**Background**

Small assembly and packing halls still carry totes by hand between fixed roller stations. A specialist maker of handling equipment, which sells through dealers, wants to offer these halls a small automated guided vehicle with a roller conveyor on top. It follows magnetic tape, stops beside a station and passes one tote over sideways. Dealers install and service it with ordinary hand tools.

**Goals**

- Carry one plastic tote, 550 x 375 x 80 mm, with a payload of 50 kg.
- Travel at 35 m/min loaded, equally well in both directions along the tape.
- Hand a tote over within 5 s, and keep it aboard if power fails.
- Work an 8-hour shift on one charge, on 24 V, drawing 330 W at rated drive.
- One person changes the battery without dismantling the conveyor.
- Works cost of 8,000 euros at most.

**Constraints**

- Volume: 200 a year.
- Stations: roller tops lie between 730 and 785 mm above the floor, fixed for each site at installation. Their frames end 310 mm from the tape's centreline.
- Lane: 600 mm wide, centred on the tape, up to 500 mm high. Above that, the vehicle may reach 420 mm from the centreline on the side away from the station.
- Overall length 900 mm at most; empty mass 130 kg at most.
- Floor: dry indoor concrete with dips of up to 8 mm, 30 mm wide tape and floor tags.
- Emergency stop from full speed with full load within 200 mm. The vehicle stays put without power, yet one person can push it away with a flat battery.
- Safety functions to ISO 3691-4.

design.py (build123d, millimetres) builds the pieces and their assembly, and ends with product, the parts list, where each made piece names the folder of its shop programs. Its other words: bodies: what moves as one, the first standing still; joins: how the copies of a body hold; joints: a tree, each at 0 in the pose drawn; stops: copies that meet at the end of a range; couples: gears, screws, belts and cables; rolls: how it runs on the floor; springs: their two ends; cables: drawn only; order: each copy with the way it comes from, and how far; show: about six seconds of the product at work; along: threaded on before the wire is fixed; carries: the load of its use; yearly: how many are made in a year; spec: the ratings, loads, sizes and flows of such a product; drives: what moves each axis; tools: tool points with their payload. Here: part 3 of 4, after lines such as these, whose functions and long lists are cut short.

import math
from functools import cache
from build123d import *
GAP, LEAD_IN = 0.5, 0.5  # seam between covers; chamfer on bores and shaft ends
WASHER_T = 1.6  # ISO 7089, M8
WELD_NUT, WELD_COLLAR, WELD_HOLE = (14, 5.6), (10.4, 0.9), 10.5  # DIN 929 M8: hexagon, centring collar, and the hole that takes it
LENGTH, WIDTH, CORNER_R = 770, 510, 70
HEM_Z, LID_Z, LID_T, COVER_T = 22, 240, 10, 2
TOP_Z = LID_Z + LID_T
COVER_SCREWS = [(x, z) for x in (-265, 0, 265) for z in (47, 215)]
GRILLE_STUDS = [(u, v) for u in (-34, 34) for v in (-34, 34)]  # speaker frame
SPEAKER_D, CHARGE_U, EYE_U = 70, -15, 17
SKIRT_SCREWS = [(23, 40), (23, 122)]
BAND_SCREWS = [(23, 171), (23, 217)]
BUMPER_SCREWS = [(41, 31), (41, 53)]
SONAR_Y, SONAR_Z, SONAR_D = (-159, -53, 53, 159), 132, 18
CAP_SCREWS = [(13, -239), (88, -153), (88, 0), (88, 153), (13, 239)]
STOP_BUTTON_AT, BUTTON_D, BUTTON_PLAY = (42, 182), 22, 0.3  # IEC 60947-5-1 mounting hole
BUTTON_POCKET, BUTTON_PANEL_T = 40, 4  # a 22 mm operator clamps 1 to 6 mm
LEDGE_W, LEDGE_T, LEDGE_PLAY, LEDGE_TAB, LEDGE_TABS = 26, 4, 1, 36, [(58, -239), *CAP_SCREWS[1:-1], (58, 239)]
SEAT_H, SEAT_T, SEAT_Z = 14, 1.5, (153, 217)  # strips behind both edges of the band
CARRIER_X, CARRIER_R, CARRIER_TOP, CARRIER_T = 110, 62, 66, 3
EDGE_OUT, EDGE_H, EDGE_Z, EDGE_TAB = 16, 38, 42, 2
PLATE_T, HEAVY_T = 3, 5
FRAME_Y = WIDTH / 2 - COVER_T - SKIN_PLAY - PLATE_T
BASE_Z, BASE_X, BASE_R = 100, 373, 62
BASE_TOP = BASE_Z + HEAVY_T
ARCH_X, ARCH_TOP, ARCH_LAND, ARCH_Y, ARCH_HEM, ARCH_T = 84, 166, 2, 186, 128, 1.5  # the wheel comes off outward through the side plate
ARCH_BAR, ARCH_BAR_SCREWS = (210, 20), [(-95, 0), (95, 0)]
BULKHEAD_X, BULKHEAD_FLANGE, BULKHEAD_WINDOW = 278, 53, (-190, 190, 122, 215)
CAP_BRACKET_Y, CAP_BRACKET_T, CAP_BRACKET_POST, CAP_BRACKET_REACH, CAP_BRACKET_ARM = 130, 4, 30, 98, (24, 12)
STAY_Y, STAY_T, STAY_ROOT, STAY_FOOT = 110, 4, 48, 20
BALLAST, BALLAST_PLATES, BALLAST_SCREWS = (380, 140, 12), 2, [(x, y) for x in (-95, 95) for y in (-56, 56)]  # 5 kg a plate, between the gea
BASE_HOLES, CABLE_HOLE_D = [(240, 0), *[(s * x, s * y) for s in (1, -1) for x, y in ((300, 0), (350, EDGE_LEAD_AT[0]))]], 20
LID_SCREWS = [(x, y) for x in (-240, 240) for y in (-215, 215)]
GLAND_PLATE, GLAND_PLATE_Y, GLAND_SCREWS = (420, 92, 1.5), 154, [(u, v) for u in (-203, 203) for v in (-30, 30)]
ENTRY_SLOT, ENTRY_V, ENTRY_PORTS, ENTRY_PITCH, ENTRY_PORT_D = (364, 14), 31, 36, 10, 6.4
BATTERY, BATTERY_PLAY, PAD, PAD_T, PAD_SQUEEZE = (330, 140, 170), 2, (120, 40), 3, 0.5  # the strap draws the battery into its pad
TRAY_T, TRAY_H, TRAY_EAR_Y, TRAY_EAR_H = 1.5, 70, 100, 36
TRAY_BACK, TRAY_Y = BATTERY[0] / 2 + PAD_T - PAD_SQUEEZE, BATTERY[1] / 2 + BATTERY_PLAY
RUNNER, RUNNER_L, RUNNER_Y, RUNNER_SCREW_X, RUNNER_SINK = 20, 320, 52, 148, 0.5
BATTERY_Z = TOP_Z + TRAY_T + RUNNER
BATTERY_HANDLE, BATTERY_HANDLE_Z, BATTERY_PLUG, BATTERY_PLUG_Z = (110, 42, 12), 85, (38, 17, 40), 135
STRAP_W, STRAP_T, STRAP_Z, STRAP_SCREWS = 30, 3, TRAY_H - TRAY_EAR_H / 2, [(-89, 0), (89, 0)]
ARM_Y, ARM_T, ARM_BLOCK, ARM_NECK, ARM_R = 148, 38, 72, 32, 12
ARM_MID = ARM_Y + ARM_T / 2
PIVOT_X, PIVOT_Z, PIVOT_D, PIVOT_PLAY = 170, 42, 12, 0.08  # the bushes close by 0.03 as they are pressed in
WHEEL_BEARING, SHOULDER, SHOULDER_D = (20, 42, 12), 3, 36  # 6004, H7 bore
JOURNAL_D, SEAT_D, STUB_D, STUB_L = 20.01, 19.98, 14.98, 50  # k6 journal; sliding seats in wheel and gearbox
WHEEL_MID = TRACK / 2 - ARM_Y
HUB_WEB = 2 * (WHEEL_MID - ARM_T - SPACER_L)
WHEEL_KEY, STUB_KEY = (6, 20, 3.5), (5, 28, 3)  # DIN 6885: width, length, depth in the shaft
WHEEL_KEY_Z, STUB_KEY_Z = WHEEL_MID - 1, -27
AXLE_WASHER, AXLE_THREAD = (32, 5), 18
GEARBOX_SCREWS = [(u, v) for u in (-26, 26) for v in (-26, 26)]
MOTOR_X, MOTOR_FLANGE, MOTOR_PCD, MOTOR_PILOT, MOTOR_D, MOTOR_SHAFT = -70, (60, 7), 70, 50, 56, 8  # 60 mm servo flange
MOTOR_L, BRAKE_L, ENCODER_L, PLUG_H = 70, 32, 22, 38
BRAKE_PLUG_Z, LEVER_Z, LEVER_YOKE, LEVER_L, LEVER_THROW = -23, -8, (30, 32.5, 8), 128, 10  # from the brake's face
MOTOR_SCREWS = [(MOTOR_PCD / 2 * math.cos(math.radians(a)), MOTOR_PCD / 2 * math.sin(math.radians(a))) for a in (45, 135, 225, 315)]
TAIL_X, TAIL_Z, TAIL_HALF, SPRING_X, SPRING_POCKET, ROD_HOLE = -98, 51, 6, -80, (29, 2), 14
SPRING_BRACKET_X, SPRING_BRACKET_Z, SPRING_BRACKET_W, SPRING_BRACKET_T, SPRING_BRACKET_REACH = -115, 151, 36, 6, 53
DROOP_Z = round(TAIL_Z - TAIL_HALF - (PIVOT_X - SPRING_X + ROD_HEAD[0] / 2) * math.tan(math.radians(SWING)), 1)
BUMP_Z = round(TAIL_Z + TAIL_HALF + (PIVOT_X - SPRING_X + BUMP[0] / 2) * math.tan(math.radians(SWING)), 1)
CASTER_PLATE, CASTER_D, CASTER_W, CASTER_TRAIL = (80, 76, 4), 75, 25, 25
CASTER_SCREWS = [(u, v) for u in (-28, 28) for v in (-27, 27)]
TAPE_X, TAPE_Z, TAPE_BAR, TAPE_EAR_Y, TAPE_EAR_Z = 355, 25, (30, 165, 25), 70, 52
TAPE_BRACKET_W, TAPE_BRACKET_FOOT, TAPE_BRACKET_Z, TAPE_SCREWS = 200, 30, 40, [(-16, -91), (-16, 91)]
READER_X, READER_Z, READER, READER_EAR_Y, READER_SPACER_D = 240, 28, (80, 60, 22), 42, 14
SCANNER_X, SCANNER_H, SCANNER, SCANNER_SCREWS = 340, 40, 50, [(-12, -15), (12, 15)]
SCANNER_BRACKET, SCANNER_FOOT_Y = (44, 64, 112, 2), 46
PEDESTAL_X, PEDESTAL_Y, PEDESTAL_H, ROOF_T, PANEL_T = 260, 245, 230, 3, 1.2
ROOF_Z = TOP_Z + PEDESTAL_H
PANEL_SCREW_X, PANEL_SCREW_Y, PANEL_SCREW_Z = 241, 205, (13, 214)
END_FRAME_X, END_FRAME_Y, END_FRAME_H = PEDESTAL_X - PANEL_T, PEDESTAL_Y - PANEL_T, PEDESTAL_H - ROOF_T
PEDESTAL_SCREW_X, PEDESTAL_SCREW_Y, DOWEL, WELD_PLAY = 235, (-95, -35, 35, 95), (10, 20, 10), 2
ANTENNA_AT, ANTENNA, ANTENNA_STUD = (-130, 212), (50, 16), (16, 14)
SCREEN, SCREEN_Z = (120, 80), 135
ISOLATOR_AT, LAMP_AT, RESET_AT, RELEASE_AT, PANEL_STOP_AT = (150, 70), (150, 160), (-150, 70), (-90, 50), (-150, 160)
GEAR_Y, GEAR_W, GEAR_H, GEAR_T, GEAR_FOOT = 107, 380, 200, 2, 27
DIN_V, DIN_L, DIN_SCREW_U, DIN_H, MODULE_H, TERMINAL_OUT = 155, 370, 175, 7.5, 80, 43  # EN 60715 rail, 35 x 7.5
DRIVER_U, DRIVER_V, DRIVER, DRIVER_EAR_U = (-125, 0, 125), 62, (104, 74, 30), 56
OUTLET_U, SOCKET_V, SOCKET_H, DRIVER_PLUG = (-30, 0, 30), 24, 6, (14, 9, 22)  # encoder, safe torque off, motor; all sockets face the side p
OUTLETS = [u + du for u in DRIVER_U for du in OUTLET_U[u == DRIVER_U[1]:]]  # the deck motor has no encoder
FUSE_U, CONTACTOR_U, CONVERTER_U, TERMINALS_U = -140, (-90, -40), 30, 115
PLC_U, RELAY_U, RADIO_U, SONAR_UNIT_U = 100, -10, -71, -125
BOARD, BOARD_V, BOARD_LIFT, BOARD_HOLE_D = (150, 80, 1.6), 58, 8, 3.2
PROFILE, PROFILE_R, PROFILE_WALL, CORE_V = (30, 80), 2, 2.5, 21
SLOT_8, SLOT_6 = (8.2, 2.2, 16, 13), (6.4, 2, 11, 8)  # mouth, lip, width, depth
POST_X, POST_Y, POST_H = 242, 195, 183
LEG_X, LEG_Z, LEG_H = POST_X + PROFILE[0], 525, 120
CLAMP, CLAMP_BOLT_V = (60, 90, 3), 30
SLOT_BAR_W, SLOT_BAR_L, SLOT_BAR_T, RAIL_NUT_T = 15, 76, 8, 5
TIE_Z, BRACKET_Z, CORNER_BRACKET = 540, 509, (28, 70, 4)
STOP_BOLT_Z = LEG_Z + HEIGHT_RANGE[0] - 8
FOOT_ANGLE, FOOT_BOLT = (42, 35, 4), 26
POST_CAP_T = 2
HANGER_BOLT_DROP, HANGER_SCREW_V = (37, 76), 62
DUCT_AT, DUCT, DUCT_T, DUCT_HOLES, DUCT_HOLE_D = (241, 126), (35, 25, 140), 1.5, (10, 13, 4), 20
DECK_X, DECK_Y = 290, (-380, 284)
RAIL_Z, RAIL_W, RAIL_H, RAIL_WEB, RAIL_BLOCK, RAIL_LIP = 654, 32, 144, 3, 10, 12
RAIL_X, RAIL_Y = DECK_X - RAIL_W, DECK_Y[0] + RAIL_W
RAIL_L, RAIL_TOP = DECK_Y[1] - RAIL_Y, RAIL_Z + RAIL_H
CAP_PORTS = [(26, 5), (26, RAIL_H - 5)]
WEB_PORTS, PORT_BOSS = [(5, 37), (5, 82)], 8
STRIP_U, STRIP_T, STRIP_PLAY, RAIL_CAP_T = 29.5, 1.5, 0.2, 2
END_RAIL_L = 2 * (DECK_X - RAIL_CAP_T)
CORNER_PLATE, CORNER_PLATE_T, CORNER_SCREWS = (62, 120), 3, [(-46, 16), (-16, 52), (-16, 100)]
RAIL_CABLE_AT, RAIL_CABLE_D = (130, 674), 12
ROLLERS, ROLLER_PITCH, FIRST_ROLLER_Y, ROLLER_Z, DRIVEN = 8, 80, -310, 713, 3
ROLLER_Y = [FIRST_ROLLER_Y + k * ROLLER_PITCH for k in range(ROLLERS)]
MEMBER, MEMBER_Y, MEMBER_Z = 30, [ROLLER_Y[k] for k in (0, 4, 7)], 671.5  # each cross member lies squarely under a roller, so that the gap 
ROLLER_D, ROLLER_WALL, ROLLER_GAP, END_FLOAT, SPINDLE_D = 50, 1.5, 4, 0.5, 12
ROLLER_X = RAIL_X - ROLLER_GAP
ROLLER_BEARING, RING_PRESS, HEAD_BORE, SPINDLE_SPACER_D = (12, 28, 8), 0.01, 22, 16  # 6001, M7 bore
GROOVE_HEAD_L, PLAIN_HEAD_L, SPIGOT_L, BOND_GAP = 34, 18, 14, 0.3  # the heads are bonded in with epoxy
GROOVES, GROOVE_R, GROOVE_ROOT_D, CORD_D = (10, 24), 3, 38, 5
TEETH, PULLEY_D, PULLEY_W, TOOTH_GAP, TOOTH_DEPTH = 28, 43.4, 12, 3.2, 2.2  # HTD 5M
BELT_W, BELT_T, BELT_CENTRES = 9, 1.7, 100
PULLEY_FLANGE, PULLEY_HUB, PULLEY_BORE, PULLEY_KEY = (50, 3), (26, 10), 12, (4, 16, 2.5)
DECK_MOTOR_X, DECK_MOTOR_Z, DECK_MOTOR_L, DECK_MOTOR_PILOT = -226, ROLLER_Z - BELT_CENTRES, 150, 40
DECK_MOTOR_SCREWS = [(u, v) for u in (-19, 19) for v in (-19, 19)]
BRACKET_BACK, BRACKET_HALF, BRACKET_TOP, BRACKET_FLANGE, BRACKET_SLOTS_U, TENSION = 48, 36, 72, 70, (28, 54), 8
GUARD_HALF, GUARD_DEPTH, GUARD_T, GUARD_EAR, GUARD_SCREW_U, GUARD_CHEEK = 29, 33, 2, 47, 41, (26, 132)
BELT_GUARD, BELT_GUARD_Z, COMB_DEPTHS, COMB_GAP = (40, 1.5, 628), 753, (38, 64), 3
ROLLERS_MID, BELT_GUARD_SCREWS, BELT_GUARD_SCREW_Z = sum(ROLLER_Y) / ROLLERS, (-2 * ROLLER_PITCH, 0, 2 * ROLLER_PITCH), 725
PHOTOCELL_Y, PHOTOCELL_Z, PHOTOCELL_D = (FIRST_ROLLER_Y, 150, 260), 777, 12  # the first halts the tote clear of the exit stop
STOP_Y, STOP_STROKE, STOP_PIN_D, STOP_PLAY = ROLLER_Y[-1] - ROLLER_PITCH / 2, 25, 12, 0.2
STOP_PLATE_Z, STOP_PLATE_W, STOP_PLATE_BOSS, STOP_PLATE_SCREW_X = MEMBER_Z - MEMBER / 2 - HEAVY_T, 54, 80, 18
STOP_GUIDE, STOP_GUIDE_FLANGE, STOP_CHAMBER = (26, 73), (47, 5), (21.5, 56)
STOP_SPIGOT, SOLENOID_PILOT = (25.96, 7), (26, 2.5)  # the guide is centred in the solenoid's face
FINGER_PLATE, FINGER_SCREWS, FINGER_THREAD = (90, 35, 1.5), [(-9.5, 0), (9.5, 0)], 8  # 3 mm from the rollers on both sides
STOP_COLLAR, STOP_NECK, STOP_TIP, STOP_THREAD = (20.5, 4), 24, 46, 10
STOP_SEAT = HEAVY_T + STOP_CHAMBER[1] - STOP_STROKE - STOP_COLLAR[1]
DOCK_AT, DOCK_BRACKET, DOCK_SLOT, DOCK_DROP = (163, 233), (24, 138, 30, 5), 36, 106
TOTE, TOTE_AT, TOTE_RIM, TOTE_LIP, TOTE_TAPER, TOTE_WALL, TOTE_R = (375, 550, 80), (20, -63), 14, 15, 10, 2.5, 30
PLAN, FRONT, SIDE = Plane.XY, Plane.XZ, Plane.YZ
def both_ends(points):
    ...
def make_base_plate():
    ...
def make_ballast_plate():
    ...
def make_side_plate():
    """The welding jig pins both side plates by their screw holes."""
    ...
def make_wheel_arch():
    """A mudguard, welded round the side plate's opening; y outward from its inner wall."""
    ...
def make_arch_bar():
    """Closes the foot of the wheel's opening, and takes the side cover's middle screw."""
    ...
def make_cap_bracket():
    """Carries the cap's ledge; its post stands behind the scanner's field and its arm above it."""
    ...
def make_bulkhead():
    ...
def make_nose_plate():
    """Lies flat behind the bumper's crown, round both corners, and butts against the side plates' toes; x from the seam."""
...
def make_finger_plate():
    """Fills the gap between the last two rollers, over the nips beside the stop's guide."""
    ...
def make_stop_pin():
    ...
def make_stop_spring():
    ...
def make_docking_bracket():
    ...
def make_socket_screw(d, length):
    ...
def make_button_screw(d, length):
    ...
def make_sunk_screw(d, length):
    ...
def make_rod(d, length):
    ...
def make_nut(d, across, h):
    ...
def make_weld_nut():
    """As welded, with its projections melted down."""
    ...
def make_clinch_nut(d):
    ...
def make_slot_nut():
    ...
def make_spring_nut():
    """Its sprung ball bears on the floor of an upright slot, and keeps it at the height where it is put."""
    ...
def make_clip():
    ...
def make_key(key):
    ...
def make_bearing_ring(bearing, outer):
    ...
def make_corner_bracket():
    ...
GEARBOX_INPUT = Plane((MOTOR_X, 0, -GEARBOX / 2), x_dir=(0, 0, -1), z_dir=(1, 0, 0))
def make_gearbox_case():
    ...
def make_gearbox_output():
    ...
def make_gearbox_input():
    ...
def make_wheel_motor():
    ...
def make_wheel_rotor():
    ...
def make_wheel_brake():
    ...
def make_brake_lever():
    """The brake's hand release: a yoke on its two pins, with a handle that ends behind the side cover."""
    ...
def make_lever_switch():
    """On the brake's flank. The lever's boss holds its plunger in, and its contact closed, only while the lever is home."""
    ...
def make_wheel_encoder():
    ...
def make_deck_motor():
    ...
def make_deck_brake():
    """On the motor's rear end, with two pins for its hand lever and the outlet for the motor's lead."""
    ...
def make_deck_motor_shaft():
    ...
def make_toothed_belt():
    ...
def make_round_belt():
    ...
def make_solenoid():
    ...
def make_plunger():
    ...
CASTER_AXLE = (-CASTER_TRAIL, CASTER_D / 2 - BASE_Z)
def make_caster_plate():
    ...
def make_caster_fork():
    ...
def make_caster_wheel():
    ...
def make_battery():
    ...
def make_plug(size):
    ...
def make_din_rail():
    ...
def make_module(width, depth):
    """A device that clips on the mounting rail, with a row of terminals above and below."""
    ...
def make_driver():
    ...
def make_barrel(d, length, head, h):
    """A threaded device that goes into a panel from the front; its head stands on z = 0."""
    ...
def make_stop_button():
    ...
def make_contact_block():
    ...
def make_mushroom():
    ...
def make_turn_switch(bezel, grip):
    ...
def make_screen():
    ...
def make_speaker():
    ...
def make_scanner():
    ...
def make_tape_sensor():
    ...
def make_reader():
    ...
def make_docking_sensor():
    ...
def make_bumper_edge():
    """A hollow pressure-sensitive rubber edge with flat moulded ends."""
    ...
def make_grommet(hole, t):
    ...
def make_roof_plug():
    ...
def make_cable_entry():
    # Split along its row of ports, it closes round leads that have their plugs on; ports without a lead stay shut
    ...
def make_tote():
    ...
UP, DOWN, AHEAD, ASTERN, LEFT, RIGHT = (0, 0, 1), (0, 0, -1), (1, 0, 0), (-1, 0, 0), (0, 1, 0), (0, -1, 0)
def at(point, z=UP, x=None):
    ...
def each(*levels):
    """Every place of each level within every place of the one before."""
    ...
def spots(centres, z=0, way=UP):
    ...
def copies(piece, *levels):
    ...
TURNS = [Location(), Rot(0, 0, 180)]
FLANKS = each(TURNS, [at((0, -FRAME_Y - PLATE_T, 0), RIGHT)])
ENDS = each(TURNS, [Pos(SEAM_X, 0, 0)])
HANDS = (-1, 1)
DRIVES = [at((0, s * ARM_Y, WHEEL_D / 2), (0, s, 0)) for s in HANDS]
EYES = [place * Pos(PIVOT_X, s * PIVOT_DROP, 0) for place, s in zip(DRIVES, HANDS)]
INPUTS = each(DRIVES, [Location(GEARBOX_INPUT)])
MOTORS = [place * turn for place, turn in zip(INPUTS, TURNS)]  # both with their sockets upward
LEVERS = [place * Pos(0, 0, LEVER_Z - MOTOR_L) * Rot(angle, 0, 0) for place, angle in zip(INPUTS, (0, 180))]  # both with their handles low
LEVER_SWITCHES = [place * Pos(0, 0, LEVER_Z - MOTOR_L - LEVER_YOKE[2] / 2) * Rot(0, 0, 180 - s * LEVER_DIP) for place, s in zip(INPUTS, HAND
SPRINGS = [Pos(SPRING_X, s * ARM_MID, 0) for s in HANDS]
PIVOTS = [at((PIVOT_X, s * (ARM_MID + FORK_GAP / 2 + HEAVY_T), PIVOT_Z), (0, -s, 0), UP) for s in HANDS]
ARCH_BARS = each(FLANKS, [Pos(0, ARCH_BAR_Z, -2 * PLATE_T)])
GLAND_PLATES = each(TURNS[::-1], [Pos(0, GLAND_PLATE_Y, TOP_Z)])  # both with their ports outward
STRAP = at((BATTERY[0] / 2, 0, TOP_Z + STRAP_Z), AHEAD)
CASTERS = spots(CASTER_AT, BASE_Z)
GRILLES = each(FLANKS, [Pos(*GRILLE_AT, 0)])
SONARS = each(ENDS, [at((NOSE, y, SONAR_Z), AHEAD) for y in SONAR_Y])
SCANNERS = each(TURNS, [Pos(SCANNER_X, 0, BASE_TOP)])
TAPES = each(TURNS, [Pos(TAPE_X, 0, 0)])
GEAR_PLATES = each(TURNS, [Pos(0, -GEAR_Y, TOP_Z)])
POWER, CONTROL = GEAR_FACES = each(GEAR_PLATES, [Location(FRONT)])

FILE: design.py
END_FRAMES = each(TURNS, [Pos(END_FRAME_X, 0, TOP_Z)])
FRAME_NUTS = [*[at((-PLATE_T, s * PANEL_SCREW_Y, z), ASTERN) for s in (-1, 1) for z in PANEL_SCREW_Z],
              *[at((PANEL_SCREW_X - END_FRAME_X, s * (END_FRAME_Y - PLATE_T), z), (0, -s, 0)) for s in (-1, 1) for z in PANEL_SCREW_Z]]
SIDE_PANELS = each(TURNS, [Pos(0, -END_FRAME_Y, TOP_Z)])
END_PANELS = each(TURNS, [Pos(END_FRAME_X, 0, TOP_Z) * Rot(0, 0, 90)])
CONSOLE = END_PANELS[1] * Location(FRONT.offset(PANEL_T))
STOP_BUTTONS = [ENDS[1] * Pos(*STOP_BUTTON_AT, TOP_Z), CONSOLE * Pos(*PANEL_STOP_AT, 0)]
POSTS = [Pos(sx * POST_X, sy * POST_Y, 0) * TURNS[sx < 0] for sx, sy in CORNERS]
CLAMPS = each(POSTS, [at((PROFILE[0] / 2, s * PROFILE[1] / 2, LEG_Z + CLAMP[1] / 2), (0, s, 0)) for s in (-1, 1)])
STOP_BOLTS = [at((sx * POST_X, sy * (POST_Y + PROFILE[1] / 2), STOP_BOLT_Z), (0, sy, 0)) for sx, sy in CORNERS]
FOOT_BOLTS = each(POSTS, [at((-PROFILE[0] / 2, 0, ROOF_Z + FOOT_BOLT), ASTERN)])
POST_FACE, LEG_FACE = PROFILE[0] / 2, 1.5 * PROFILE[0]
HANGER_BOLTS = each(POSTS, [at((LEG_FACE, 0, RAIL_Z - drop), AHEAD) for drop in HANGER_BOLT_DROP])
HANGER_SCREWS = each(POSTS, [at((DECK_X - RAIL_W / 2 - POST_X, s * HANGER_SCREW_V, RAIL_Z), DOWN) for s in (-1, 1)])
IN_SLOT_8, IN_SLOT_6 = [Pos(0, 0, -SLOT_8[1] - SLOT_BAR_T)], [Pos(0, 0, -SLOT_6[1] - RAIL_NUT_T)]
DRIVE_SIDE, SENSOR_SIDE, END_SIDE = at((-RAIL_X, RAIL_Y, RAIL_Z), LEFT, ASTERN), at((RAIL_X, DECK_Y[1], RAIL_Z), RIGHT, AHEAD), at((END_RAIL_L / 2, RAIL_Y, RAIL_Z), ASTERN, RIGHT)
IN_GROOVE = Pos(STRIP_U, RAIL_H / 2, GAP / 2)
RAIL_ENDS = [rail * at((RAIL_W / 2, RAIL_H / 2, z), way) for rail, z, way in ((DRIVE_SIDE, RAIL_L, UP), (SENSOR_SIDE, 0, DOWN), (END_SIDE, 0, DOWN), (END_SIDE, END_RAIL_L, UP))]
CORNER_SPOTS = [at((s * (DECK_X + u), DECK_Y[0] + v, RAIL_TOP), UP, LEFT if u < -RAIL_W else AHEAD) for s in (-1, 1) for u, v in CORNER_SCREWS]
TIE_SPOTS = [at((s * (DECK_X + u), DECK_Y[0] + v, RAIL_Z), DOWN, LEFT if u < -RAIL_W else AHEAD) for s in (-1, 1) for u, v in CORNER_SCREWS[:2]]
CORNER_TIES = [at(a.position, DOWN, b.position - a.position) for a, b in (TIE_SPOTS[:2], TIE_SPOTS[2:])]
ROLLER_AXES = [at((0, y, ROLLER_Z), AHEAD) for y in ROLLER_Y]
ROLLER_ENDS = [Pos(0, 0, -ROLLER_X), at((0, 0, ROLLER_X), DOWN)]
DECK_MOTOR = at((DECK_MOTOR_X, ROLLER_Y[DRIVEN], DECK_MOTOR_Z), ASTERN)
DECK_RELEASE = DECK_MOTOR * Pos(0, 0, LEVER_Z - DECK_MOTOR_L) * Rot(180, 0, 0)  # its handle points away from the station
PULLEY = at((-ROLLER_X, ROLLER_Y[DRIVEN], DECK_MOTOR_Z), AHEAD)
BRACKET_SCREWS = [at((DECK_MOTOR_X + u, MEMBER_Y[1] - MEMBER / 2, MEMBER_Z), RIGHT, UP) for u in BRACKET_SLOTS_U]
EXIT_STOP = Pos(0, STOP_Y, STOP_PLATE_Z)
UNDER_MEMBER = [at((x, y, MEMBER_Z - MEMBER / 2), DOWN, LEFT) for x, y in (*[(u, STOP_Y + v) for u, v in STOP_PLATE_SCREWS], (DOCK_AT[0], MEMBER_Y[2]))]
DOCK = at((DOCK_AT[0], DOCK_AT[1] + DOCK_BRACKET[3], MEMBER_Z - MEMBER / 2 - DOCK_DROP), LEFT, ASTERN)
PHOTOCELLS = [at((RAIL_X + RAIL_WEB, y, PHOTOCELL_Z), AHEAD) for y in PHOTOCELL_Y]
TOTE_Z = ROLLER_Z + ROLLER_D / 2


def lift(z):
    return [Pos(0, 0, z)]


def under(z):
    return [at((0, 0, -z), DOWN)]


def on_rails(places):
    """Screws from inside both side rails, at (y, z)."""
    return [at((s * (RAIL_X + RAIL_WEB), y, z), (s, 0, 0)) for s in (-1, 1) for y, z in places]


def on_flanks(points, z=0):
    """Screws through both sides of each end cover."""
    return each(ENDS, [at((x, s * (WIDTH / 2 + z), h), (0, s, 0)) for s in (-1, 1) for x, h in points])


if __name__ == "__main__":
    washer, nut_22, nut_18, nut_3 = make_ring(8.4, 16, WASHER_T), make_nut(BUTTON_D, 26, 5), make_nut(SONAR_D, 22, 4), make_nut(3, 5.5, 2.4)
    cover_screw = make_button_screw(3, 6)
    wheel_seats, roller_seats = lift(SHOULDER) + lift(ARM_T - WHEEL_BEARING[2]), each(ROLLER_AXES, ROLLER_ENDS)
    guard_screws = on_rails([(ROLLERS_MID + y, BELT_GUARD_SCREW_Z) for y in BELT_GUARD_SCREWS])
    console = [CONSOLE * Pos(u, v, 0) for u, v in (ISOLATOR_AT, LAMP_AT, RESET_AT, RELEASE_AT)]
    assembly = Compound(children=[
        Pos(0, 0, BASE_Z) * make_base_plate(),  # Base plate-1
        *copies(make_side_plate(), TURNS, [Pos(0, -FRAME_Y, 0)]),  # Side plate
        *copies(make_bulkhead(), TURNS, [Pos(BULKHEAD_X, 0, 0)]),  # Bulkhead
        *copies(make_nose_plate(), ENDS, lift(EDGE_Z)),  # Nose plate
        *copies(make_nose_stay(), TURNS, [Pos(0, s * STAY_Y, 0) for s in HANDS]),  # Nose stay
        *copies(make_cap_bracket(), TURNS, [Pos(BULKHEAD_X, s * CAP_BRACKET_Y, 0) for s in HANDS]),  # Cap bracket
        *copies(make_wheel_arch(), TURNS[::-1], [Pos(0, ARCH_Y, 0)]),  # Wheel arch
        *copies(make_pivot_fork(), [Pos(PIVOT_X, s * ARM_MID, PIVOT_Z) for s in HANDS]),  # Pivot fork
        *copies(make_spring_bracket(), [Pos(SPRING_BRACKET_X, s * ARM_MID, BASE_TOP) for s in HANDS]),  # Spring bracket
        *copies(make_arch_bar(), ARCH_BARS),  # Arch bar
        *copies(make_ring(3, STANDOFF_D, 2 * PLATE_T), ARCH_BARS),  # Arch standoff

        *copies(make_sunk_screw(3, 6), ARCH_BARS, spots(ARCH_BAR_SCREWS, 2 * PLATE_T)),  # Arch screw
        *copies(make_grommet(CABLE_HOLE_D, HEAVY_T), spots(BASE_HOLES, BASE_Z)),  # Base grommet
        Pos(0, 0, LID_Z) * make_lid(),  # Lid-1
        *copies(make_clinch_nut(6), spots(LID_SCREWS, LID_Z - PLATE_T, DOWN)),  # Lid nut
        *copies(make_socket_screw(6, 20), spots(LID_SCREWS, TOP_Z)),  # Lid screw
        *copies(make_gland_plate(), GLAND_PLATES),  # Gland plate
        *copies(make_cable_entry(), GLAND_PLATES, [Pos(0, ENTRY_V, 0)]),  # Cable entry
        *copies(make_button_screw(4, 10), GLAND_PLATES, spots(GLAND_SCREWS, GLAND_PLATE[2])),  # Gland plate screw
        Pos(0, 0, TOP_Z) * make_battery_tray(),  # Battery tray-1
        *copies(make_clinch_nut(5), [STRAP], spots(STRAP_SCREWS, -TRAY_T, DOWN)),  # Tray nut
        *copies(make_battery_runner(), [at((0, s * RUNNER_Y, BATTERY_Z - RUNNER / 2), AHEAD, UP) for s in HANDS]),  # Battery runner
        *copies(make_sunk_screw(6, 30), spots(RUNNER_SCREWS, BATTERY_Z - RUNNER_SINK)),  # Runner screw
        at((-TRAY_BACK, 0, TOP_Z + TRAY_H - PAD[1] / 2), AHEAD) * make_battery_pad(),  # Battery pad-1
        Pos(0, 0, BATTERY_Z) * make_battery(),  # Battery-1
        at((BATTERY[0] / 2, 0, BATTERY_Z + BATTERY_PLUG_Z), AHEAD) * make_plug(BATTERY_PLUG),  # Battery plug-1
        STRAP * make_battery_strap(),  # Battery strap-1
        *copies(make_socket_screw(5, 8), [STRAP], spots(STRAP_SCREWS, STRAP_T)),  # Strap screw

        DRIVES[0] * make_swing_arm(),  # Swing arm-1
        DRIVES[1] * make_left_swing_arm(),  # Left swing arm-1
        *copies(make_pivot_bush(), EYES, lift(0) + under(-ARM_T)),  # Pivot bush
        *copies(make_pivot_pin(), PIVOTS),  # Pivot pin
        *copies(make_clip(), PIVOTS, lift(PIN_GRIP)),  # Pivot clip
        *copies(make_bearing_ring(WHEEL_BEARING, True), DRIVES, wheel_seats),  # Wheel bearing outer
        *copies(make_bearing_ring(WHEEL_BEARING, False), DRIVES, wheel_seats),  # Wheel bearing inner
        *copies(make_ring_spacer(), DRIVES, lift(SHOULDER + WHEEL_BEARING[2])),  # Ring spacer
        *copies(make_axle_spacer(), DRIVES, lift(SHOULDER + WHEEL_BEARING[2]) + lift(ARM_T)),  # Axle spacer
        *copies(make_axle(), DRIVES),  # Axle
        *copies(make_key(STUB_KEY), DRIVES, [Location(key_seat(STUB_KEY, STUB_D, STUB_KEY_Z))]),  # Gearbox key
        *copies(make_key(WHEEL_KEY), DRIVES, [Location(key_seat(WHEEL_KEY, SEAT_D, WHEEL_KEY_Z))]),  # Wheel key
        *copies(make_bearing_retainer(), DRIVES, lift(ARM_T)),  # Bearing retainer
        *copies(make_socket_screw(6, 50), DRIVES, spots(GEARBOX_SCREWS, ARM_T + PLATE_T)),  # Gearbox screw
        *copies(make_wheel_hub(), DRIVES, lift(WHEEL_MID)),  # Wheel hub
        *copies(make_tyre(), DRIVES, lift(WHEEL_MID)),  # Tyre
        *copies(make_axle_washer(), DRIVES, lift(WHEEL_MID + HUB_WEB / 2)),  # Axle washer
        *copies(make_socket_screw(8, 20), DRIVES, lift(WHEEL_MID + HUB_WEB / 2 + AXLE_WASHER[1])),  # Axle screw
        *copies(make_gearbox_case(), DRIVES),  # Gearbox case
        *copies(make_gearbox_output(), DRIVES),  # Gearbox output
        *copies(make_gearbox_input(), INPUTS),  # Gearbox input
        *copies(make_wheel_motor(), MOTORS),  # Wheel motor
        *copies(make_wheel_rotor(), MOTORS),  # Wheel rotor
        *copies(make_wheel_brake(), MOTORS, lift(-MOTOR_L)),  # Wheel brake
        *copies(make_brake_lever(), LEVERS),  # Brake lever
        *copies(make_lever_switch(), LEVER_SWITCHES),  # Lever switch
        *copies(make_wheel_encoder(), MOTORS, lift(-MOTOR_L - BRAKE_L)),  # Wheel encoder
        *copies(make_socket_screw(4, 16), MOTORS, spots(MOTOR_SCREWS, -MOTOR_FLANGE[1], DOWN)),  # Motor screw
        *copies(make_guide_rod(), SPRINGS, lift(DROOP_Z)),  # Guide rod
        *copies(make_nut(8, 13, 9.2), SPRINGS, lift(SPRING_BRACKET_Z + SPRING_BRACKET_T)),  # Rod nut
        *copies(make_spring_guide(), SPRINGS, under(-SPRING_BRACKET_Z)),  # Spring guide
        *copies(make_bump_stop(), SPRINGS, lift(BUMP_Z)),  # Bump stop
        *copies(make_wheel_spring(), SPRINGS, lift(TAIL_Z + TAIL_HALF)),  # Wheel spring
        *copies(make_caster_plate(), CASTERS),  # Caster plate
        *copies(make_caster_fork(), CASTERS),  # Caster fork
        *copies(make_caster_wheel(), CASTERS, [at((CASTER_AXLE[0], 0, CASTER_AXLE[1]), LEFT)]),  # Caster wheel
        *copies(make_weld_nut(), CASTERS, spots(CASTER_SCREWS, HEAVY_T)),  # Caster nut
        *copies(make_socket_screw(8, 16), CASTERS, spots(CASTER_SCREWS, -CASTER_PLATE[2], DOWN)),  # Caster screw
        *copies(make_ballast_plate(), [Pos(0, 0, BASE_Z - (k + 1) * BALLAST[2]) for k in range(BALLAST_PLATES)]),  # Ballast plate
        *copies(make_weld_nut(), spots(BALLAST_SCREWS, BASE_TOP)),  # Ballast nut
        *copies(make_socket_screw(8, 35), spots(BALLAST_SCREWS, BASE_Z - BALLAST_PLATES * BALLAST[2], DOWN)),  # Ballast screw

        *copies(make_tape_bracket(), TAPES, lift(BASE_Z)),  # Tape bracket
        *copies(make_tape_sensor(), TAPES, lift(TAPE_Z)),  # Tape sensor
        *copies(make_socket_screw(4, 8), TAPES, [at((PLATE_T, s * TAPE_EAR_Y, TAPE_EAR_Z), AHEAD) for s in (-1, 1)]),  # Tape sensor screw
        *copies(make_socket_screw(5, 8), TAPES, spots(TAPE_SCREWS, BASE_Z - PLATE_T, DOWN)),  # Tape bracket screw
        Pos(READER_X, 0, READER_Z) * make_reader(),  # Tag reader-1
        *copies(make_reader_spacer(), [Pos(READER_X, s * READER_EAR_Y, READER_Z + READER[2]) for s in (-1, 1)]),  # Reader spacer
        *copies(make_socket_screw(5, 60), [at((READER_X, s * READER_EAR_Y, READER_Z + READER[2] - 4), DOWN) for s in (-1, 1)]),  # Reader screw
        *copies(make_scanner_bracket(), SCANNERS),  # Scanner bracket
        *copies(make_scanner(), SCANNERS, lift(SCANNER_H)),  # Scanner
        *copies(make_socket_screw(3, 8), SCANNERS, spots(SCANNER_SCREWS, SCANNER_H - SCANNER_BRACKET[3], DOWN)),  # Scanner screw
        *copies(make_socket_screw(4, 6), SCANNERS, spots(both_ends([(0, SCANNER_FOOT_Y)]), SCANNER_BRACKET[3])),  # Scanner bracket screw
        GRILLES[0] * make_grille(),  # Grille-1
        GRILLES[1] * make_service_plate(),  # Service plate-1
        *copies(make_rod(3, 12), GRILLES, spots(GRILLE_STUDS, COVER_T, DOWN)),  # Plate stud
        GRILLES[0] * at((0, 0, -PLATE_T), DOWN) * make_speaker(),  # Speaker-1
        *copies(nut_3, GRILLES[:1], spots(GRILLE_STUDS, -PLATE_T - 2, DOWN)),  # Stud nut
        *copies(nut_3, GRILLES[1:], spots(GRILLE_STUDS, -PLATE_T, DOWN)),  # Stud nut
        GRILLES[1] * Pos(CHARGE_U, 0, COVER_T) * make_barrel(BUTTON_D, 28, 28, 3),  # Charge socket-1
        GRILLES[1] * Pos(EYE_U, 0, COVER_T) * make_barrel(SONAR_D, 28, 22, 2),  # Docking eye-1

        *copies(make_side_cover(), TURNS, [Pos(0, -FRAME_Y - PLATE_T, 0)]),  # Side cover
        *copies(cover_screw, FLANKS, spots(COVER_SCREWS, COVER_T)),  # Cover screw
        *copies(make_end_skirt(), ENDS),  # End skirt
        *copies(cover_screw, on_flanks(SKIRT_SCREWS)),  # Skirt screw
        *copies(make_skirt_rim(), ENDS),  # Skirt rim
        *copies(make_band_seat(), ENDS, [Pos(0, 0, z) for z in SEAT_Z]),  # Band seat
        *copies(make_cap_ledge(), ENDS, lift(LID_Z - LEDGE_T)),  # Cap ledge
        ENDS[0] * Pos(0, 0, LID_Z) * make_end_cap(),  # End cap-1
        ENDS[1] * Pos(0, 0, LID_Z) * make_button_cap(),  # Button cap-1
        *copies(make_sunk_screw(4, 16), ENDS, spots(CAP_SCREWS, TOP_Z)),  # Cap screw
        *copies(make_sensor_band(), ENDS),  # Sensor band
        *copies(cover_screw, on_flanks(BAND_SCREWS)),  # Band screw
        *copies(make_bumper_carrier(), ENDS),  # Bumper carrier
        *copies(make_bumper_edge(), ENDS),  # Bumper edge
        *copies(make_button_screw(3, 8), on_flanks(BUMPER_SCREWS, CARRIER_T - COVER_T)),  # Bumper screw
        *copies(make_barrel(SONAR_D, 24, 22, 1.5), SONARS),  # Sonar
        *copies(nut_18, SONARS + [GRILLES[1] * Pos(EYE_U, 0, COVER_T)], under(COVER_T)),  # Sensor nut
        *copies(make_stop_button(), STOP_BUTTONS),  # Stop button
        *copies(make_mushroom(), STOP_BUTTONS),  # Stop mushroom
        *copies(make_contact_block(), STOP_BUTTONS),  # Contact block
        *copies(nut_22, STOP_BUTTONS[:1], under(BUTTON_PANEL_T)),  # Panel nut
        *copies(nut_22, STOP_BUTTONS[1:] + console, under(PANEL_T)),  # Panel nut
        *copies(nut_22, GRILLES[1:], spots([(CHARGE_U, 0)], 0, DOWN)),  # Panel nut

        GEAR_PLATES[0] * make_power_plate(),  # Power plate-1
        GEAR_PLATES[1] * make_control_plate(),  # Control plate-1
        *copies(make_socket_screw(6, 12), spots(LID_TAPS_6, TOP_Z + GEAR_T)),  # Gear plate screw
        *copies(make_clinch_nut(4), [POWER], spots(DRIVER_SCREWS + DIN_SCREWS, -GEAR_T, DOWN)),  # Plate nut
        *copies(make_clinch_nut(4), [CONTROL], spots(DIN_SCREWS, -GEAR_T, DOWN)),  # Plate nut
        *copies(make_din_rail(), GEAR_FACES, [Pos(0, DIN_V, 0)]),  # Mounting rail
        *copies(make_button_screw(4, 6), GEAR_FACES, spots(DIN_SCREWS, 1)),  # Mounting rail screw
        *copies(make_driver(), [POWER], [Pos(u, DRIVER_V, 0) for u in DRIVER_U]),  # Motor driver
        *copies(make_socket_screw(4, 8), [POWER], spots(DRIVER_SCREWS, 3)),  # Driver screw
        *copies(make_plug(DRIVER_PLUG), [POWER], [Pos(u, DRIVER_V - SOCKET_V, DRIVER[2] + SOCKET_H) for u in OUTLETS]),  # Driver plug
        POWER * Pos(FUSE_U, DIN_V, 0) * make_module(27, 68),  # Fuse holder-1
        *copies(make_module(45, 78), [POWER], [Pos(u, DIN_V, 0) for u in CONTACTOR_U]),  # Contactor
        POWER * Pos(CONVERTER_U, DIN_V, 0) * make_module(54, 90),  # Converter-1
        POWER * Pos(TERMINALS_U, DIN_V, 0) * make_module(90, 56),  # Terminal block-1
        CONTROL * Pos(PLC_U, DIN_V, 0) * make_module(126, 70),  # PLC-1
        CONTROL * Pos(RELAY_U, DIN_V, 0) * make_module(90, 100),  # Safety relay-1
        CONTROL * Pos(RADIO_U, DIN_V, 0) * make_module(27, 80),  # Radio-1
        CONTROL * Pos(SONAR_UNIT_U, DIN_V, 0) * make_module(72, 60),  # Sonar controller-1
        *copies(make_ring(3, STANDOFF_D, BOARD_LIFT + GEAR_T), [CONTROL], spots(STANDOFFS, -GEAR_T)),  # Standoff
        CONTROL * Pos(0, BOARD_V, BOARD_LIFT) * make_interface_board(),  # Interface board-1
        *copies(make_socket_screw(3, 8), [CONTROL], spots(STANDOFFS, BOARD_LIFT + BOARD[2])),  # Board screw

        Pos(0, 0, ROOF_Z - ROOF_T) * make_roof(),  # Roof-1
        *copies(make_weld_nut(), spots(FOOT_SCREWS, ROOF_Z - ROOF_T, DOWN)),  # Foot nut
        *copies(make_end_frame(), END_FRAMES),  # End frame
        *copies(make_clinch_nut(5), END_FRAMES, FRAME_NUTS),  # Frame nut
        *copies(make_rod(*DOWEL[:2]), spots(LID_DOWELS, TOP_Z - DOWEL[2])),  # Pedestal dowel
        *copies(make_socket_screw(8, 12), spots(LID_TAPS_8, TOP_Z + PLATE_T)),  # Pedestal screw
        *copies(make_side_panel(), SIDE_PANELS),  # Side panel
        END_PANELS[0] * make_end_panel(),  # End panel-1
        END_PANELS[1] * make_screen_panel(),  # Screen panel-1
        *copies(make_button_screw(5, 8), SIDE_PANELS, [at((s * PANEL_SCREW_X, -PANEL_T, z), RIGHT) for s in (-1, 1) for z in PANEL_SCREW_Z]),  # Panel screw
        *copies(make_button_screw(5, 8), END_PANELS, [at((s * PANEL_SCREW_Y, -PANEL_T, z), RIGHT) for s in (-1, 1) for z in PANEL_SCREW_Z]),  # Panel screw
        CONSOLE * Pos(0, SCREEN_Z, 0) * make_screen(),  # Touch screen-1
        console[0] * make_turn_switch(44, (38, 10)),  # Isolator-1
        console[1] * make_barrel(BUTTON_D, 42, 30, 16),  # Signal lamp-1
        console[2] * make_barrel(BUTTON_D, 42, 29, 9),  # Reset button-1
        console[3] * make_turn_switch(29, (20, 3)),  # Release switch-1
        Pos(*DUCT_AT, ROOF_Z) * make_cable_duct(),  # Cable duct-1
        *copies(make_button_screw(4, 6), spots(DUCT_TAPS, ROOF_Z + DUCT_T)),  # Duct screw
        Pos(*DUCT_AT, ROOF_Z - ROOF_T) * make_grommet(DUCT_HOLE_D, ROOF_T),  # Roof grommet-1
        *copies(make_roof_plug(), spots(LID_TAPS_8, ROOF_Z)),  # Roof plug
        Pos(*ANTENNA_AT, ROOF_Z) * make_barrel(*ANTENNA_STUD, *ANTENNA),  # Antenna-1
        at((*ANTENNA_AT, ROOF_Z - ROOF_T), DOWN) * make_nut(ANTENNA_STUD[0], 22, 4),  # Antenna nut-1

        *copies(make_post(), POSTS, lift(ROOF_Z)),  # Post
        *copies(make_socket_screw(8, 20), spots(POST_SCREWS, ROOF_Z - ROOF_T, DOWN)),  # Post screw
        *copies(make_foot_angle(), POSTS, [Pos(-POST_FACE, 0, ROOF_Z)]),  # Foot angle
        *copies(make_socket_screw(8, 16), spots(FOOT_SCREWS, ROOF_Z + FOOT_ANGLE[2])),  # Foot screw
        *copies(make_socket_screw(8, 16), FOOT_BOLTS, lift(FOOT_ANGLE[2])),  # Foot bolt
        *copies(make_spring_nut(), FOOT_BOLTS + STOP_BOLTS, IN_SLOT_8),  # Post nut
        *copies(washer, STOP_BOLTS),  # Stop washer
        *copies(make_socket_screw(8, 12), STOP_BOLTS, lift(WASHER_T)),  # Stop bolt
        *copies(make_post_cap(), POSTS, lift(ROOF_Z + POST_H)),  # Post cap
        *copies(make_button_screw(8, 16), spots(POST_SCREWS, ROOF_Z + POST_H + POST_CAP_T)),  # Post cap screw
        *copies(make_leg(), POSTS, [Pos(PROFILE[0], 0, LEG_Z)]),  # Leg
        *copies(make_clamp_plate(), CLAMPS),  # Clamp plate
        *copies(make_slot_bar(), CLAMPS, [Pos(s * POST_FACE, 0, 0) for s in (-1, 1)], IN_SLOT_8),  # Slot bar
        *copies(washer, CLAMPS, spots(CLAMP_BOLTS, CLAMP[2])),  # Clamp washer
        *copies(make_socket_screw(8, 16), CLAMPS, spots(CLAMP_BOLTS, CLAMP[2] + WASHER_T)),  # Clamp bolt
        *copies(washer, POSTS, [at((LEG_FACE + k * WASHER_T, 0, TIE_Z), AHEAD) for k in range(2)]),  # Tie washer
        *copies(make_socket_screw(8, 45), POSTS, [at((LEG_FACE + 2 * WASHER_T, 0, TIE_Z), AHEAD)]),  # Tie bolt
        *copies(make_corner_bracket(), POSTS, [Pos(POST_FACE, 0, LEG_Z)]),  # Corner bracket
        *copies(make_socket_screw(8, 16), POSTS, [at((POST_FACE + CORNER_BRACKET[2], 0, BRACKET_Z), AHEAD)]),  # Bracket bolt
        *copies(make_socket_screw(8, 20), POSTS, spots([(PROFILE[0], s * CORE_V) for s in (-1, 1)], LEG_Z - CORNER_BRACKET[2], DOWN)),  # Leg screw
        *copies(make_tie_bar(), POSTS, [at((POST_FACE, 0, (BRACKET_Z + TIE_Z) / 2), AHEAD)], IN_SLOT_8),  # Tie bar
        *copies(make_hanger(), POSTS, [Pos(DECK_X - POST_X, 0, RAIL_Z)]),  # Hanger
        *copies(make_spring_nut(), HANGER_BOLTS, IN_SLOT_8),  # Leg nut
        *copies(washer, HANGER_BOLTS, lift(PLATE_T)),  # Hanger washer
        *copies(make_socket_screw(8, 16), HANGER_BOLTS, lift(PLATE_T + WASHER_T)),  # Hanger bolt
        *copies(make_slot_nut(), HANGER_SCREWS, IN_SLOT_6),  # Hanger nut
        *copies(make_socket_screw(5, 10), HANGER_SCREWS, lift(PLATE_T)),  # Hanger screw

        DRIVE_SIDE * make_drive_rail(),  # Drive rail-1
        SENSOR_SIDE * make_sensor_rail(),  # Sensor rail-1
        END_SIDE * make_end_rail(),  # End rail-1
        *copies(make_socket_screw(4, 20), [END_SIDE], [at((WEB_PORTS[0][0] + PORT_BOSS / 2, v, z), AHEAD) for z, v, _ in END_RAIL[2]]),  # End rail screw
        *copies(make_side_strip(), [DRIVE_SIDE, SENSOR_SIDE], [IN_GROOVE]),  # Side strip
        END_SIDE * IN_GROOVE * make_end_strip(),  # End strip-1
        *copies(make_rail_cap(), RAIL_ENDS),  # Rail cap
        *copies(make_button_screw(4, 10), RAIL_ENDS, spots([(u - RAIL_W / 2, v - RAIL_H / 2) for u, v in CAP_PORTS], RAIL_CAP_T)),  # Rail cap screw
        *copies(make_corner_plate(), [at((s * DECK_X, DECK_Y[0], RAIL_TOP + CORNER_PLATE_T / 2), (0, 0, s), (s, 0, 0)) for s in (-1, 1)]),  # Corner plate
        *copies(make_corner_tie(), CORNER_TIES),  # Corner tie
        *copies(make_slot_nut(), CORNER_SPOTS + TIE_SPOTS, IN_SLOT_6),  # Corner nut
        *copies(make_socket_screw(5, 10), CORNER_SPOTS + TIE_SPOTS, lift(CORNER_PLATE_T)),  # Corner screw
        *copies(make_cross_member(), [at((0, y, MEMBER_Z), AHEAD) for y in MEMBER_Y]),  # Cross member
        *copies(make_socket_screw(6, 16), on_rails([(y, MEMBER_Z) for y in MEMBER_Y])),  # Member screw
        *copies(make_belt_guard(), [Pos(0, ROLLERS_MID, BELT_GUARD_Z)], TURNS[::-1], [Pos(RAIL_X, 0, 0)]),  # Belt guard
        *copies(make_clinch_nut(4), guard_screws, under(RAIL_WEB + BELT_GUARD[1])),  # Belt guard nut
        *copies(make_socket_screw(4, 8), guard_screws),  # Belt guard screw
        *copies(make_barrel(PHOTOCELL_D, 11, 16, 12), PHOTOCELLS),  # Photocell
        *copies(make_nut(PHOTOCELL_D, 16, 4), PHOTOCELLS, under(RAIL_WEB)),  # Photocell nut
        at((RAIL_X, *RAIL_CABLE_AT), AHEAD) * make_grommet(RAIL_CABLE_D, RAIL_WEB),  # Rail grommet-1

        *copies(make_roller_tube(), ROLLER_AXES, lift(PLAIN_HEAD_L - ROLLER_X)),  # Roller tube
        *copies(make_groove_head(), ROLLER_AXES, ROLLER_ENDS[1:]),  # Groove head
        *copies(make_plain_head(), ROLLER_AXES[:DRIVEN] + ROLLER_AXES[DRIVEN + 1:], ROLLER_ENDS[:1]),  # Plain head
        ROLLER_AXES[DRIVEN] * ROLLER_ENDS[0] * make_toothed_head(),  # Toothed head-1
        *copies(make_bearing_ring(ROLLER_BEARING, True), roller_seats),  # Roller bearing outer
        *copies(make_bearing_ring(ROLLER_BEARING, False), roller_seats),  # Roller bearing inner
        *copies(make_spindle(), ROLLER_AXES),  # Spindle
        *copies(make_spindle_spacer(), roller_seats, under(0)),  # Spindle spacer
        *copies(make_socket_screw(8, 16), on_rails([(y, ROLLER_Z) for y in ROLLER_Y])),  # Spindle screw
        *copies(make_round_belt(), [at((ROLLER_X - GROOVES[k % 2], y + ROLLER_PITCH / 2, ROLLER_Z), AHEAD) for k, y in enumerate(ROLLER_Y[:-1])]),  # Round belt
        Pos(DECK_MOTOR.position) * make_motor_bracket(),  # Motor bracket-1
        *copies(make_slot_nut(), BRACKET_SCREWS + UNDER_MEMBER, IN_SLOT_6),  # Member nut
        *copies(make_socket_screw(5, 10), BRACKET_SCREWS, lift(PLATE_T)),  # Bracket screw
        *copies(make_socket_screw(5, 12), UNDER_MEMBER[:-1], lift(HEAVY_T)),  # Stop plate screw

        DECK_MOTOR * make_deck_motor(),  # Deck motor-1
        DECK_MOTOR * Pos(0, 0, -DECK_MOTOR_L) * make_deck_brake(),  # Deck brake-1
        DECK_RELEASE * make_brake_lever(),  # Deck brake lever-1
        DECK_MOTOR * make_deck_motor_shaft(),  # Deck motor shaft-1
        *copies(make_socket_screw(4, 10), [DECK_MOTOR], spots(DECK_MOTOR_SCREWS, PLATE_T)),  # Deck motor screw
        PULLEY * make_motor_pulley(),  # Motor pulley-1
        PULLEY * at((0, -PULLEY_BORE / 2 - 6, PULLEY_END - PULLEY_HUB[1] / 2), RIGHT) * make_rod(4, -6),  # Pulley set screw-1
        at((PULLEY_W / 2 - ROLLER_X, ROLLER_Y[DRIVEN], ROLLER_Z - BELT_CENTRES / 2), AHEAD, UP) * make_toothed_belt(),  # Toothed belt-1
        Pos(DECK_MOTOR_X - PLATE_T, ROLLER_Y[DRIVEN], DECK_MOTOR_Z) * make_pulley_guard(),  # Pulley guard-1
        *copies(cover_screw, [DECK_MOTOR], spots(GUARD_SCREWS, PLATE_T + GUARD_T)),  # Guard screw
        EXIT_STOP * make_stop_plate(),  # Stop plate-1
        EXIT_STOP * Pos(0, 0, HEAVY_T) * make_stop_guide(),  # Stop guide-1
        EXIT_STOP * Pos(0, 0, HEAVY_T + STOP_GUIDE[1]) * make_finger_plate(),  # Finger plate-1
        *copies(make_button_screw(3, 8), [EXIT_STOP], spots(FINGER_SCREWS, HEAVY_T + STOP_GUIDE[1] + FINGER_PLATE[2])),  # Finger plate screw
        EXIT_STOP * Pos(0, 0, STOP_SEAT) * make_stop_pin(),  # Stop pin-1
        EXIT_STOP * Pos(0, 0, -SOLENOID_PILOT[1]) * make_stop_spring(),  # Stop spring-1
        EXIT_STOP * make_solenoid(),  # Solenoid-1
        EXIT_STOP * Pos(0, 0, STOP_SEAT - STOP_NECK) * make_plunger(),  # Solenoid plunger-1
        *copies(make_socket_screw(4, 16), [EXIT_STOP], spots(SOLENOID_SCREWS, HEAVY_T + STOP_GUIDE_FLANGE[1])),  # Solenoid screw
        Pos(*DOCK_AT, MEMBER_Z - MEMBER / 2) * make_docking_bracket(),  # Docking bracket-1
        UNDER_MEMBER[-1] * Pos(0, 0, DOCK_BRACKET[3]) * make_socket_screw(5, 12),  # Docking bracket screw-1
        DOCK * make_docking_sensor(),  # Docking sensor-1
        *copies(make_button_screw(4, 10), [DOCK], spots(both_ends([(0, DOCK_SLOT / 2)]), -DOCK_BRACKET[3], DOWN)),  # Docking sensor screw
        Pos(*TOTE_AT, TOTE_Z) * make_tote(),  # Tote-1
    ])

# ---------------------------------------------------------------- pieces
BLACK, WHITE, ZINC, ANODISED = "#16171a paint", "#ececf0 paint", "zinc steel", "aluminium"
MADE = {
    ("mild steel S235", BLACK): ["Base plate", "Side plate", "Bulkhead", "Nose plate", "Nose stay", "Cap bracket", "Wheel arch", "Battery tray", "Pivot fork", "Spring bracket", "Roof", "End frame", "Hanger"],
    ("mild steel S235", ZINC): ["Arch bar", "Bearing retainer", "Foot angle", "Clamp plate", "Slot bar", "Tie bar", "Corner plate", "Corner tie", "Motor bracket", "Stop plate", "Ballast plate"],
    ("mild steel S235", WHITE): ["Cap ledge", "Docking bracket"],
    ("steel DC01", WHITE): ["End skirt", "Skirt rim", "Band seat", "Service plate"],
    ("steel DC01", BLACK): ["Side panel", "End panel", "Screen panel", "Rail cap", "Post cap", "Pulley guard", "Belt guard"],
    ("steel DC01", "#66718a paint"): ["Grille"],
    ("steel DC01", "#8d9ba4 paint"): ["Cable duct"],
    ("steel DC01", ZINC): ["Battery strap", "Scanner bracket", "Finger plate"],
    ("galvanised steel DX51D", ZINC): ["Power plate", "Control plate"],
    ("aluminium 6061-T6", ANODISED): ["Lid", "Swing arm", "Left swing arm", "Wheel hub", "Groove head", "Plain head", "Toothed head", "Motor pulley", "Reader spacer", "Stop guide", "Spring guide"],
    ("aluminium 6061-T6", WHITE): ["End cap", "Button cap"],
    ("aluminium 6063-T6", ANODISED): ["Post", "Leg", "Drive rail", "Sensor rail", "End rail", "Cross member", "Roller tube"],
    ("aluminium 5052-H32", ANODISED): ["Bumper carrier", "Tape bracket", "Gland plate"],
    ("aluminium 5052-H32", WHITE): ["Side cover"],
    ("steel C45", "blackened steel"): ["Axle", "Pivot pin", "Spindle"],
    ("free-cutting steel 11SMnPb30", "blackened steel"): ["Axle spacer", "Ring spacer", "Axle washer", "Guide rod", "Spindle spacer"],
    ("stainless steel 303", "stainless steel"): ["Stop pin"],
    ("spring steel", "blackened steel"): ["Wheel spring", "Stop spring"],
    ("phosphor bronze", "bronze"): ["Pivot bush"],
    ("acetal (POM)", "white plastic"): ["Battery runner"],
    ("PC", "#0c0d0f plastic"): ["Sensor band"],
    ("PVC", "#15161c plastic"): ["Side strip", "End strip"],
    ("TPU", "#8a3a24 plastic"): ["Tyre"],
    ("rubber NBR", "black rubber"): ["Battery pad", "Bump stop"],
    ("FR4", "green plastic"): ["Interface board"],
}
STANDARD = {
    "ISO4762 M3x8": ["Board screw", "Scanner screw"],
    "ISO4762 M4x6": ["Scanner bracket screw"], "ISO4762 M4x8": ["Tape sensor screw", "Driver screw", "Belt guard screw"], "ISO4762 M4x10": ["Deck motor screw"],
    "ISO4762 M4x16": ["Motor screw", "Solenoid screw"], "ISO4762 M4x20": ["End rail screw"],
    "ISO4762 M5x8": ["Tape bracket screw", "Strap screw"], "ISO4762 M5x10": ["Hanger screw", "Corner screw", "Bracket screw"],
    "ISO4762 M5x12": ["Stop plate screw", "Docking bracket screw"], "ISO4762 M5x60": ["Reader screw"],
    "ISO4762 M6x12": ["Gear plate screw"], "ISO4762 M6x16": ["Member screw"], "ISO4762 M6x20": ["Lid screw"], "ISO4762 M6x50": ["Gearbox screw"],
    "ISO4762 M8x12": ["Pedestal screw", "Stop bolt"], "ISO4762 M8x16": ["Caster screw", "Foot screw", "Foot bolt", "Clamp bolt", "Bracket bolt", "Hanger bolt", "Spindle screw"],
    "ISO4762 M8x20": ["Axle screw", "Post screw", "Leg screw"], "ISO4762 M8x35": ["Ballast screw"], "ISO4762 M8x45": ["Tie bolt"],
    "ISO7380 M3x6": ["Cover screw", "Skirt screw", "Band screw", "Guard screw"], "ISO7380 M3x8": ["Bumper screw", "Finger plate screw"], "ISO7380 M4x6": ["Mounting rail screw", "Duct screw"],
    "ISO7380 M4x10": ["Rail cap screw", "Docking sensor screw", "Gland plate screw"], "ISO7380 M5x8": ["Panel screw"], "ISO7380 M8x16": ["Post cap screw"],
    "CLINCH M4": ["Plate nut", "Belt guard nut"], "CLINCH M5": ["Frame nut", "Tray nut"], "CLINCH M6": ["Lid nut"],
    "ISO10642 M3x6": ["Arch screw"], "ISO10642 M4x16": ["Cap screw"], "ISO10642 M6x30": ["Runner screw"], "ISO4026 M4x6": ["Pulley set screw"],
    "ISO7089 M8": ["Stop washer", "Clamp washer", "Tie washer", "Hanger washer"], "ISO4032 M3": ["Stud nut"], "ISO7040 M8": ["Rod nut"],
    "ISO2338 10x20": ["Pedestal dowel"], "DIN6799 9": ["Pivot clip"], "STUD M3x12": ["Plate stud"], "STANDOFF M3x10": ["Standoff"], "STANDOFF M3x6": ["Arch standoff"],
    "BEARING 6004": ["Wheel bearing outer", "Wheel bearing inner"], "BEARING 6001": ["Roller bearing outer", "Roller bearing inner"],
}
PITCH = {3: 0.5, 4: 0.7, 5: 0.8, 6: 1, 8: 1.25, 12: 1, 16: 1.5, 18: 1, 22: 1.5}


def threads(d, place, centres, z0, z1, male=False):
    return [{"male": male, "d": d, "pitch": PITCH[d], "from": tuple((place * Pos(u, v, z0)).position), "to": tuple((place * Pos(u, v, z1)).position)} for u, v in centres]


def axial(d, z0, z1, male=False):
    return threads(d, Location(), [(0, 0)], z0, z1, male)


def unit(name, finish, grams, tapped=(), **more):
    return {"bought": name, "finish": finish, "grams": grams, **({"threads": tapped} if tapped else {}), **more}


GEARBOX_NAME = "right-angle planetary gearbox 40:1, hollow shaft 15, 25 N m"
MOTOR_NAME = "brushless servo motor 24 V 100 W 3000 rpm, with 0.3 N m spring brake, latching hand release with monitoring switch, and 1000-line encoder"
DECK_MOTOR_NAME, SOLENOID_NAME = "brushless gear motor 24 V 60 W, 40:1, 75 rpm, with 0.2 N m spring brake and sprung hand release", "tubular pull solenoid 24 V 20 W, 25 mm stroke, 20 N, with a switch for the plunger's upper end"
CASTER_NAME, STOP_NAME = "swivel castor 75 x 25, 80 kg", "emergency stop switch 22 mm"
DARK, GREY = "black plastic", "#b9bcc0 plastic"
BOUGHT = {
    "Gearbox case": unit(GEARBOX_NAME, ANODISED, 850, threads(6, Location(), GEARBOX_SCREWS, 0, -12) + threads(4, Location(GEARBOX_INPUT), MOTOR_SCREWS, 0, 10)),
    "Gearbox output": unit(GEARBOX_NAME, "steel", 230), "Gearbox input": unit(GEARBOX_NAME, "steel", 65),
    "Wheel motor": unit(MOTOR_NAME, BLACK, 620), "Wheel rotor": unit(MOTOR_NAME, "steel", 230),
    "Wheel brake": unit(MOTOR_NAME, "steel", 330), "Brake lever": unit(MOTOR_NAME, "#c0281e paint", 45),
    "Lever switch": unit(MOTOR_NAME, DARK, 8), "Wheel encoder": unit(MOTOR_NAME, DARK, 60),
    "Deck motor": unit(DECK_MOTOR_NAME, BLACK, 1400, threads(4, Location(), DECK_MOTOR_SCREWS, 0, -10)), "Deck motor shaft": unit(DECK_MOTOR_NAME, "steel", 60),
    "Deck brake": unit(DECK_MOTOR_NAME, "steel", 330), "Deck brake lever": unit(DECK_MOTOR_NAME, "#c0281e paint", 45),
    "Solenoid": unit(SOLENOID_NAME, ZINC, 1210, threads(4, Location(), SOLENOID_SCREWS, 0, -10)),
    "Solenoid plunger": unit(SOLENOID_NAME, "steel", 230, axial(6, 0, -STOP_THREAD - 3)),
    "Caster plate": unit(CASTER_NAME, ZINC, 240), "Caster fork": unit(CASTER_NAME, ZINC, 190), "Caster wheel": unit(CASTER_NAME, "#55585c rubber", 140),
    "Gearbox key": unit("parallel key DIN 6885 A 5x5x28", "steel", 6), "Wheel key": unit("parallel key DIN 6885 A 6x6x20", "steel", 5),
    "Toothed belt": unit("timing belt HTD 340-5M-9", "black rubber", 12, material="rubber CR"),
    "Round belt": unit("round polyurethane belt 5 x 270", "#e07a1c plastic", 7, material="TPU"),
    "Corner bracket": unit("die-cast corner bracket 28 x 28 x 70", ANODISED, 40),
    **{name: unit("slot nut M8 for slot 8, with spring ball", ZINC, 15, axial(8, 0, SLOT_BAR_T)) for name in ("Post nut", "Leg nut")},
    **{name: unit("slot nut M5 for slot 6", ZINC, 5, axial(5, 0, RAIL_NUT_T)) for name in ("Hanger nut", "Corner nut", "Member nut")},
    **{name: unit("weld nut DIN 929 M8", BLACK, 6, axial(8, -WELD_COLLAR[1], WELD_NUT[1]), material="mild steel S235") for name in ("Caster nut", "Foot nut", "Ballast nut")},
    "Battery": unit("LiFePO4 battery pack 24 V 40 Ah with BMS protection, thermistor, fused charge port and handle", "#2b5ca8 plastic", 10000),
    "Battery plug": unit("two-pole battery connector 50 A, keyed, with two charge contacts", "#c0281e plastic", 60),
    "Mounting rail": unit("DIN rail TS 35 x 7.5, 370 long", ZINC, 120),
    "Motor driver": unit("brushless motor driver 24 V 10 A, 20 A peak, with logic supply, two-channel safe torque off and CAN", BLACK, 300),
    "Driver plug": unit("keyed latching connector with crimp contacts, 13 A", "#2f9a55 plastic", 5),
    "Fuse holder": unit("DIN rail fuse holder with 30 A fuse", GREY, 110), "Contactor": unit("DC contactor 24 V 32 A with mirror contact, coil 3 W", GREY, 380),
    "Converter": unit("fused DC/DC converter 24 V 100 W", ANODISED, 450), "Terminal block": unit("distribution terminal block 2 x 40 A with three 15 A fuses", GREY, 160),
    "PLC": unit("compact PLC 24 V 5 W with CAN", GREY, 420), "Safety relay": unit("configurable safety relay 24 V 4 W: 16 inputs, 2 inputs for 8k2 edges, 6 two-channel outputs of 2 A", "#e8c21a plastic", 450),
    "Radio": unit("Wi-Fi client module 24 V 3 W with antenna connector", DARK, 140), "Sonar controller": unit("ultrasonic controller 24 V 2 W, eight channels", GREY, 150),
    "Antenna": unit("Wi-Fi puck antenna 2.4 and 5 GHz, M16 stud, with coaxial lead", DARK, 60, axial(16, 0, -ANTENNA_STUD[1], True)),
    "Antenna nut": unit("panel nut M16 x 1.5", ZINC, 5, axial(16, 0, 4)),
    "Touch screen": unit("touch screen 4.3 inch 24 V 3 W", DARK, 280),
    "Isolator": unit("battery isolator switch 24 V 40 A", "#c0281e plastic", 90, axial(22, 0, -14, True)),
    "Signal lamp": unit("three-colour LED lamp with buzzer 24 V 1 W", "#f0a020 plastic", 30, axial(22, 0, -14, True)),
    "Reset button": unit("push button switch 22 mm", "#2060c0 plastic", 25, axial(22, 0, -14, True)),
    "Release switch": unit("key switch 22 mm, three positions: run, back off, push", DARK, 45, axial(22, 0, -14, True)),
    "Stop button": unit(STOP_NAME, "#f0b21a plastic", 30, axial(22, 0, -16, True)), "Stop mushroom": unit(STOP_NAME, "#c01818 plastic", 12),
    "Contact block": unit("contact block for a 22 mm switch, two NC contacts", DARK, 20),
    "Charge socket": unit("charge socket 24 V 15 A, with a pilot contact that the plug opens", DARK, 35, axial(22, 0, -14, True)),
    "Panel nut": unit("panel nut M22 x 1.5", DARK, 3, axial(22, 0, 5)), "Sensor nut": unit("sensor nut M18 x 1", DARK, 2, axial(18, 0, 4)),
    "Photocell nut": unit("sensor nut M12 x 1", ZINC, 3, axial(12, 0, 4)),
    "Sonar": unit("ultrasonic sensor M18", "#f6f6f2 plastic", 15, axial(18, 0, -16, True)),
    "Docking eye": unit("optical receiver M18 24 V", DARK, 25, axial(18, 0, -16, True)),
    "Photocell": unit("diffuse photoelectric sensor M12 24 V", DARK, 12, axial(12, 0, -11, True)),
    "Docking sensor": unit("optical data link sensor 24 V", DARK, 60, threads(4, Location(), both_ends([(0, DOCK_SLOT / 2)]), 0, 10)),
    "Scanner": unit("laser obstacle scanner 24 V 3 W, two stop outputs, warning output and field inputs", DARK, 130, threads(3, Location(), SCANNER_SCREWS, 0, 8)),
    "Tape sensor": unit("magnetic guide sensor 160 mm 24 V 1 W, CAN", DARK, 250, threads(4, Location(SIDE), [(s * TAPE_EAR_Y, TAPE_EAR_Z - TAPE_Z) for s in (-1, 1)], 0, -6)),
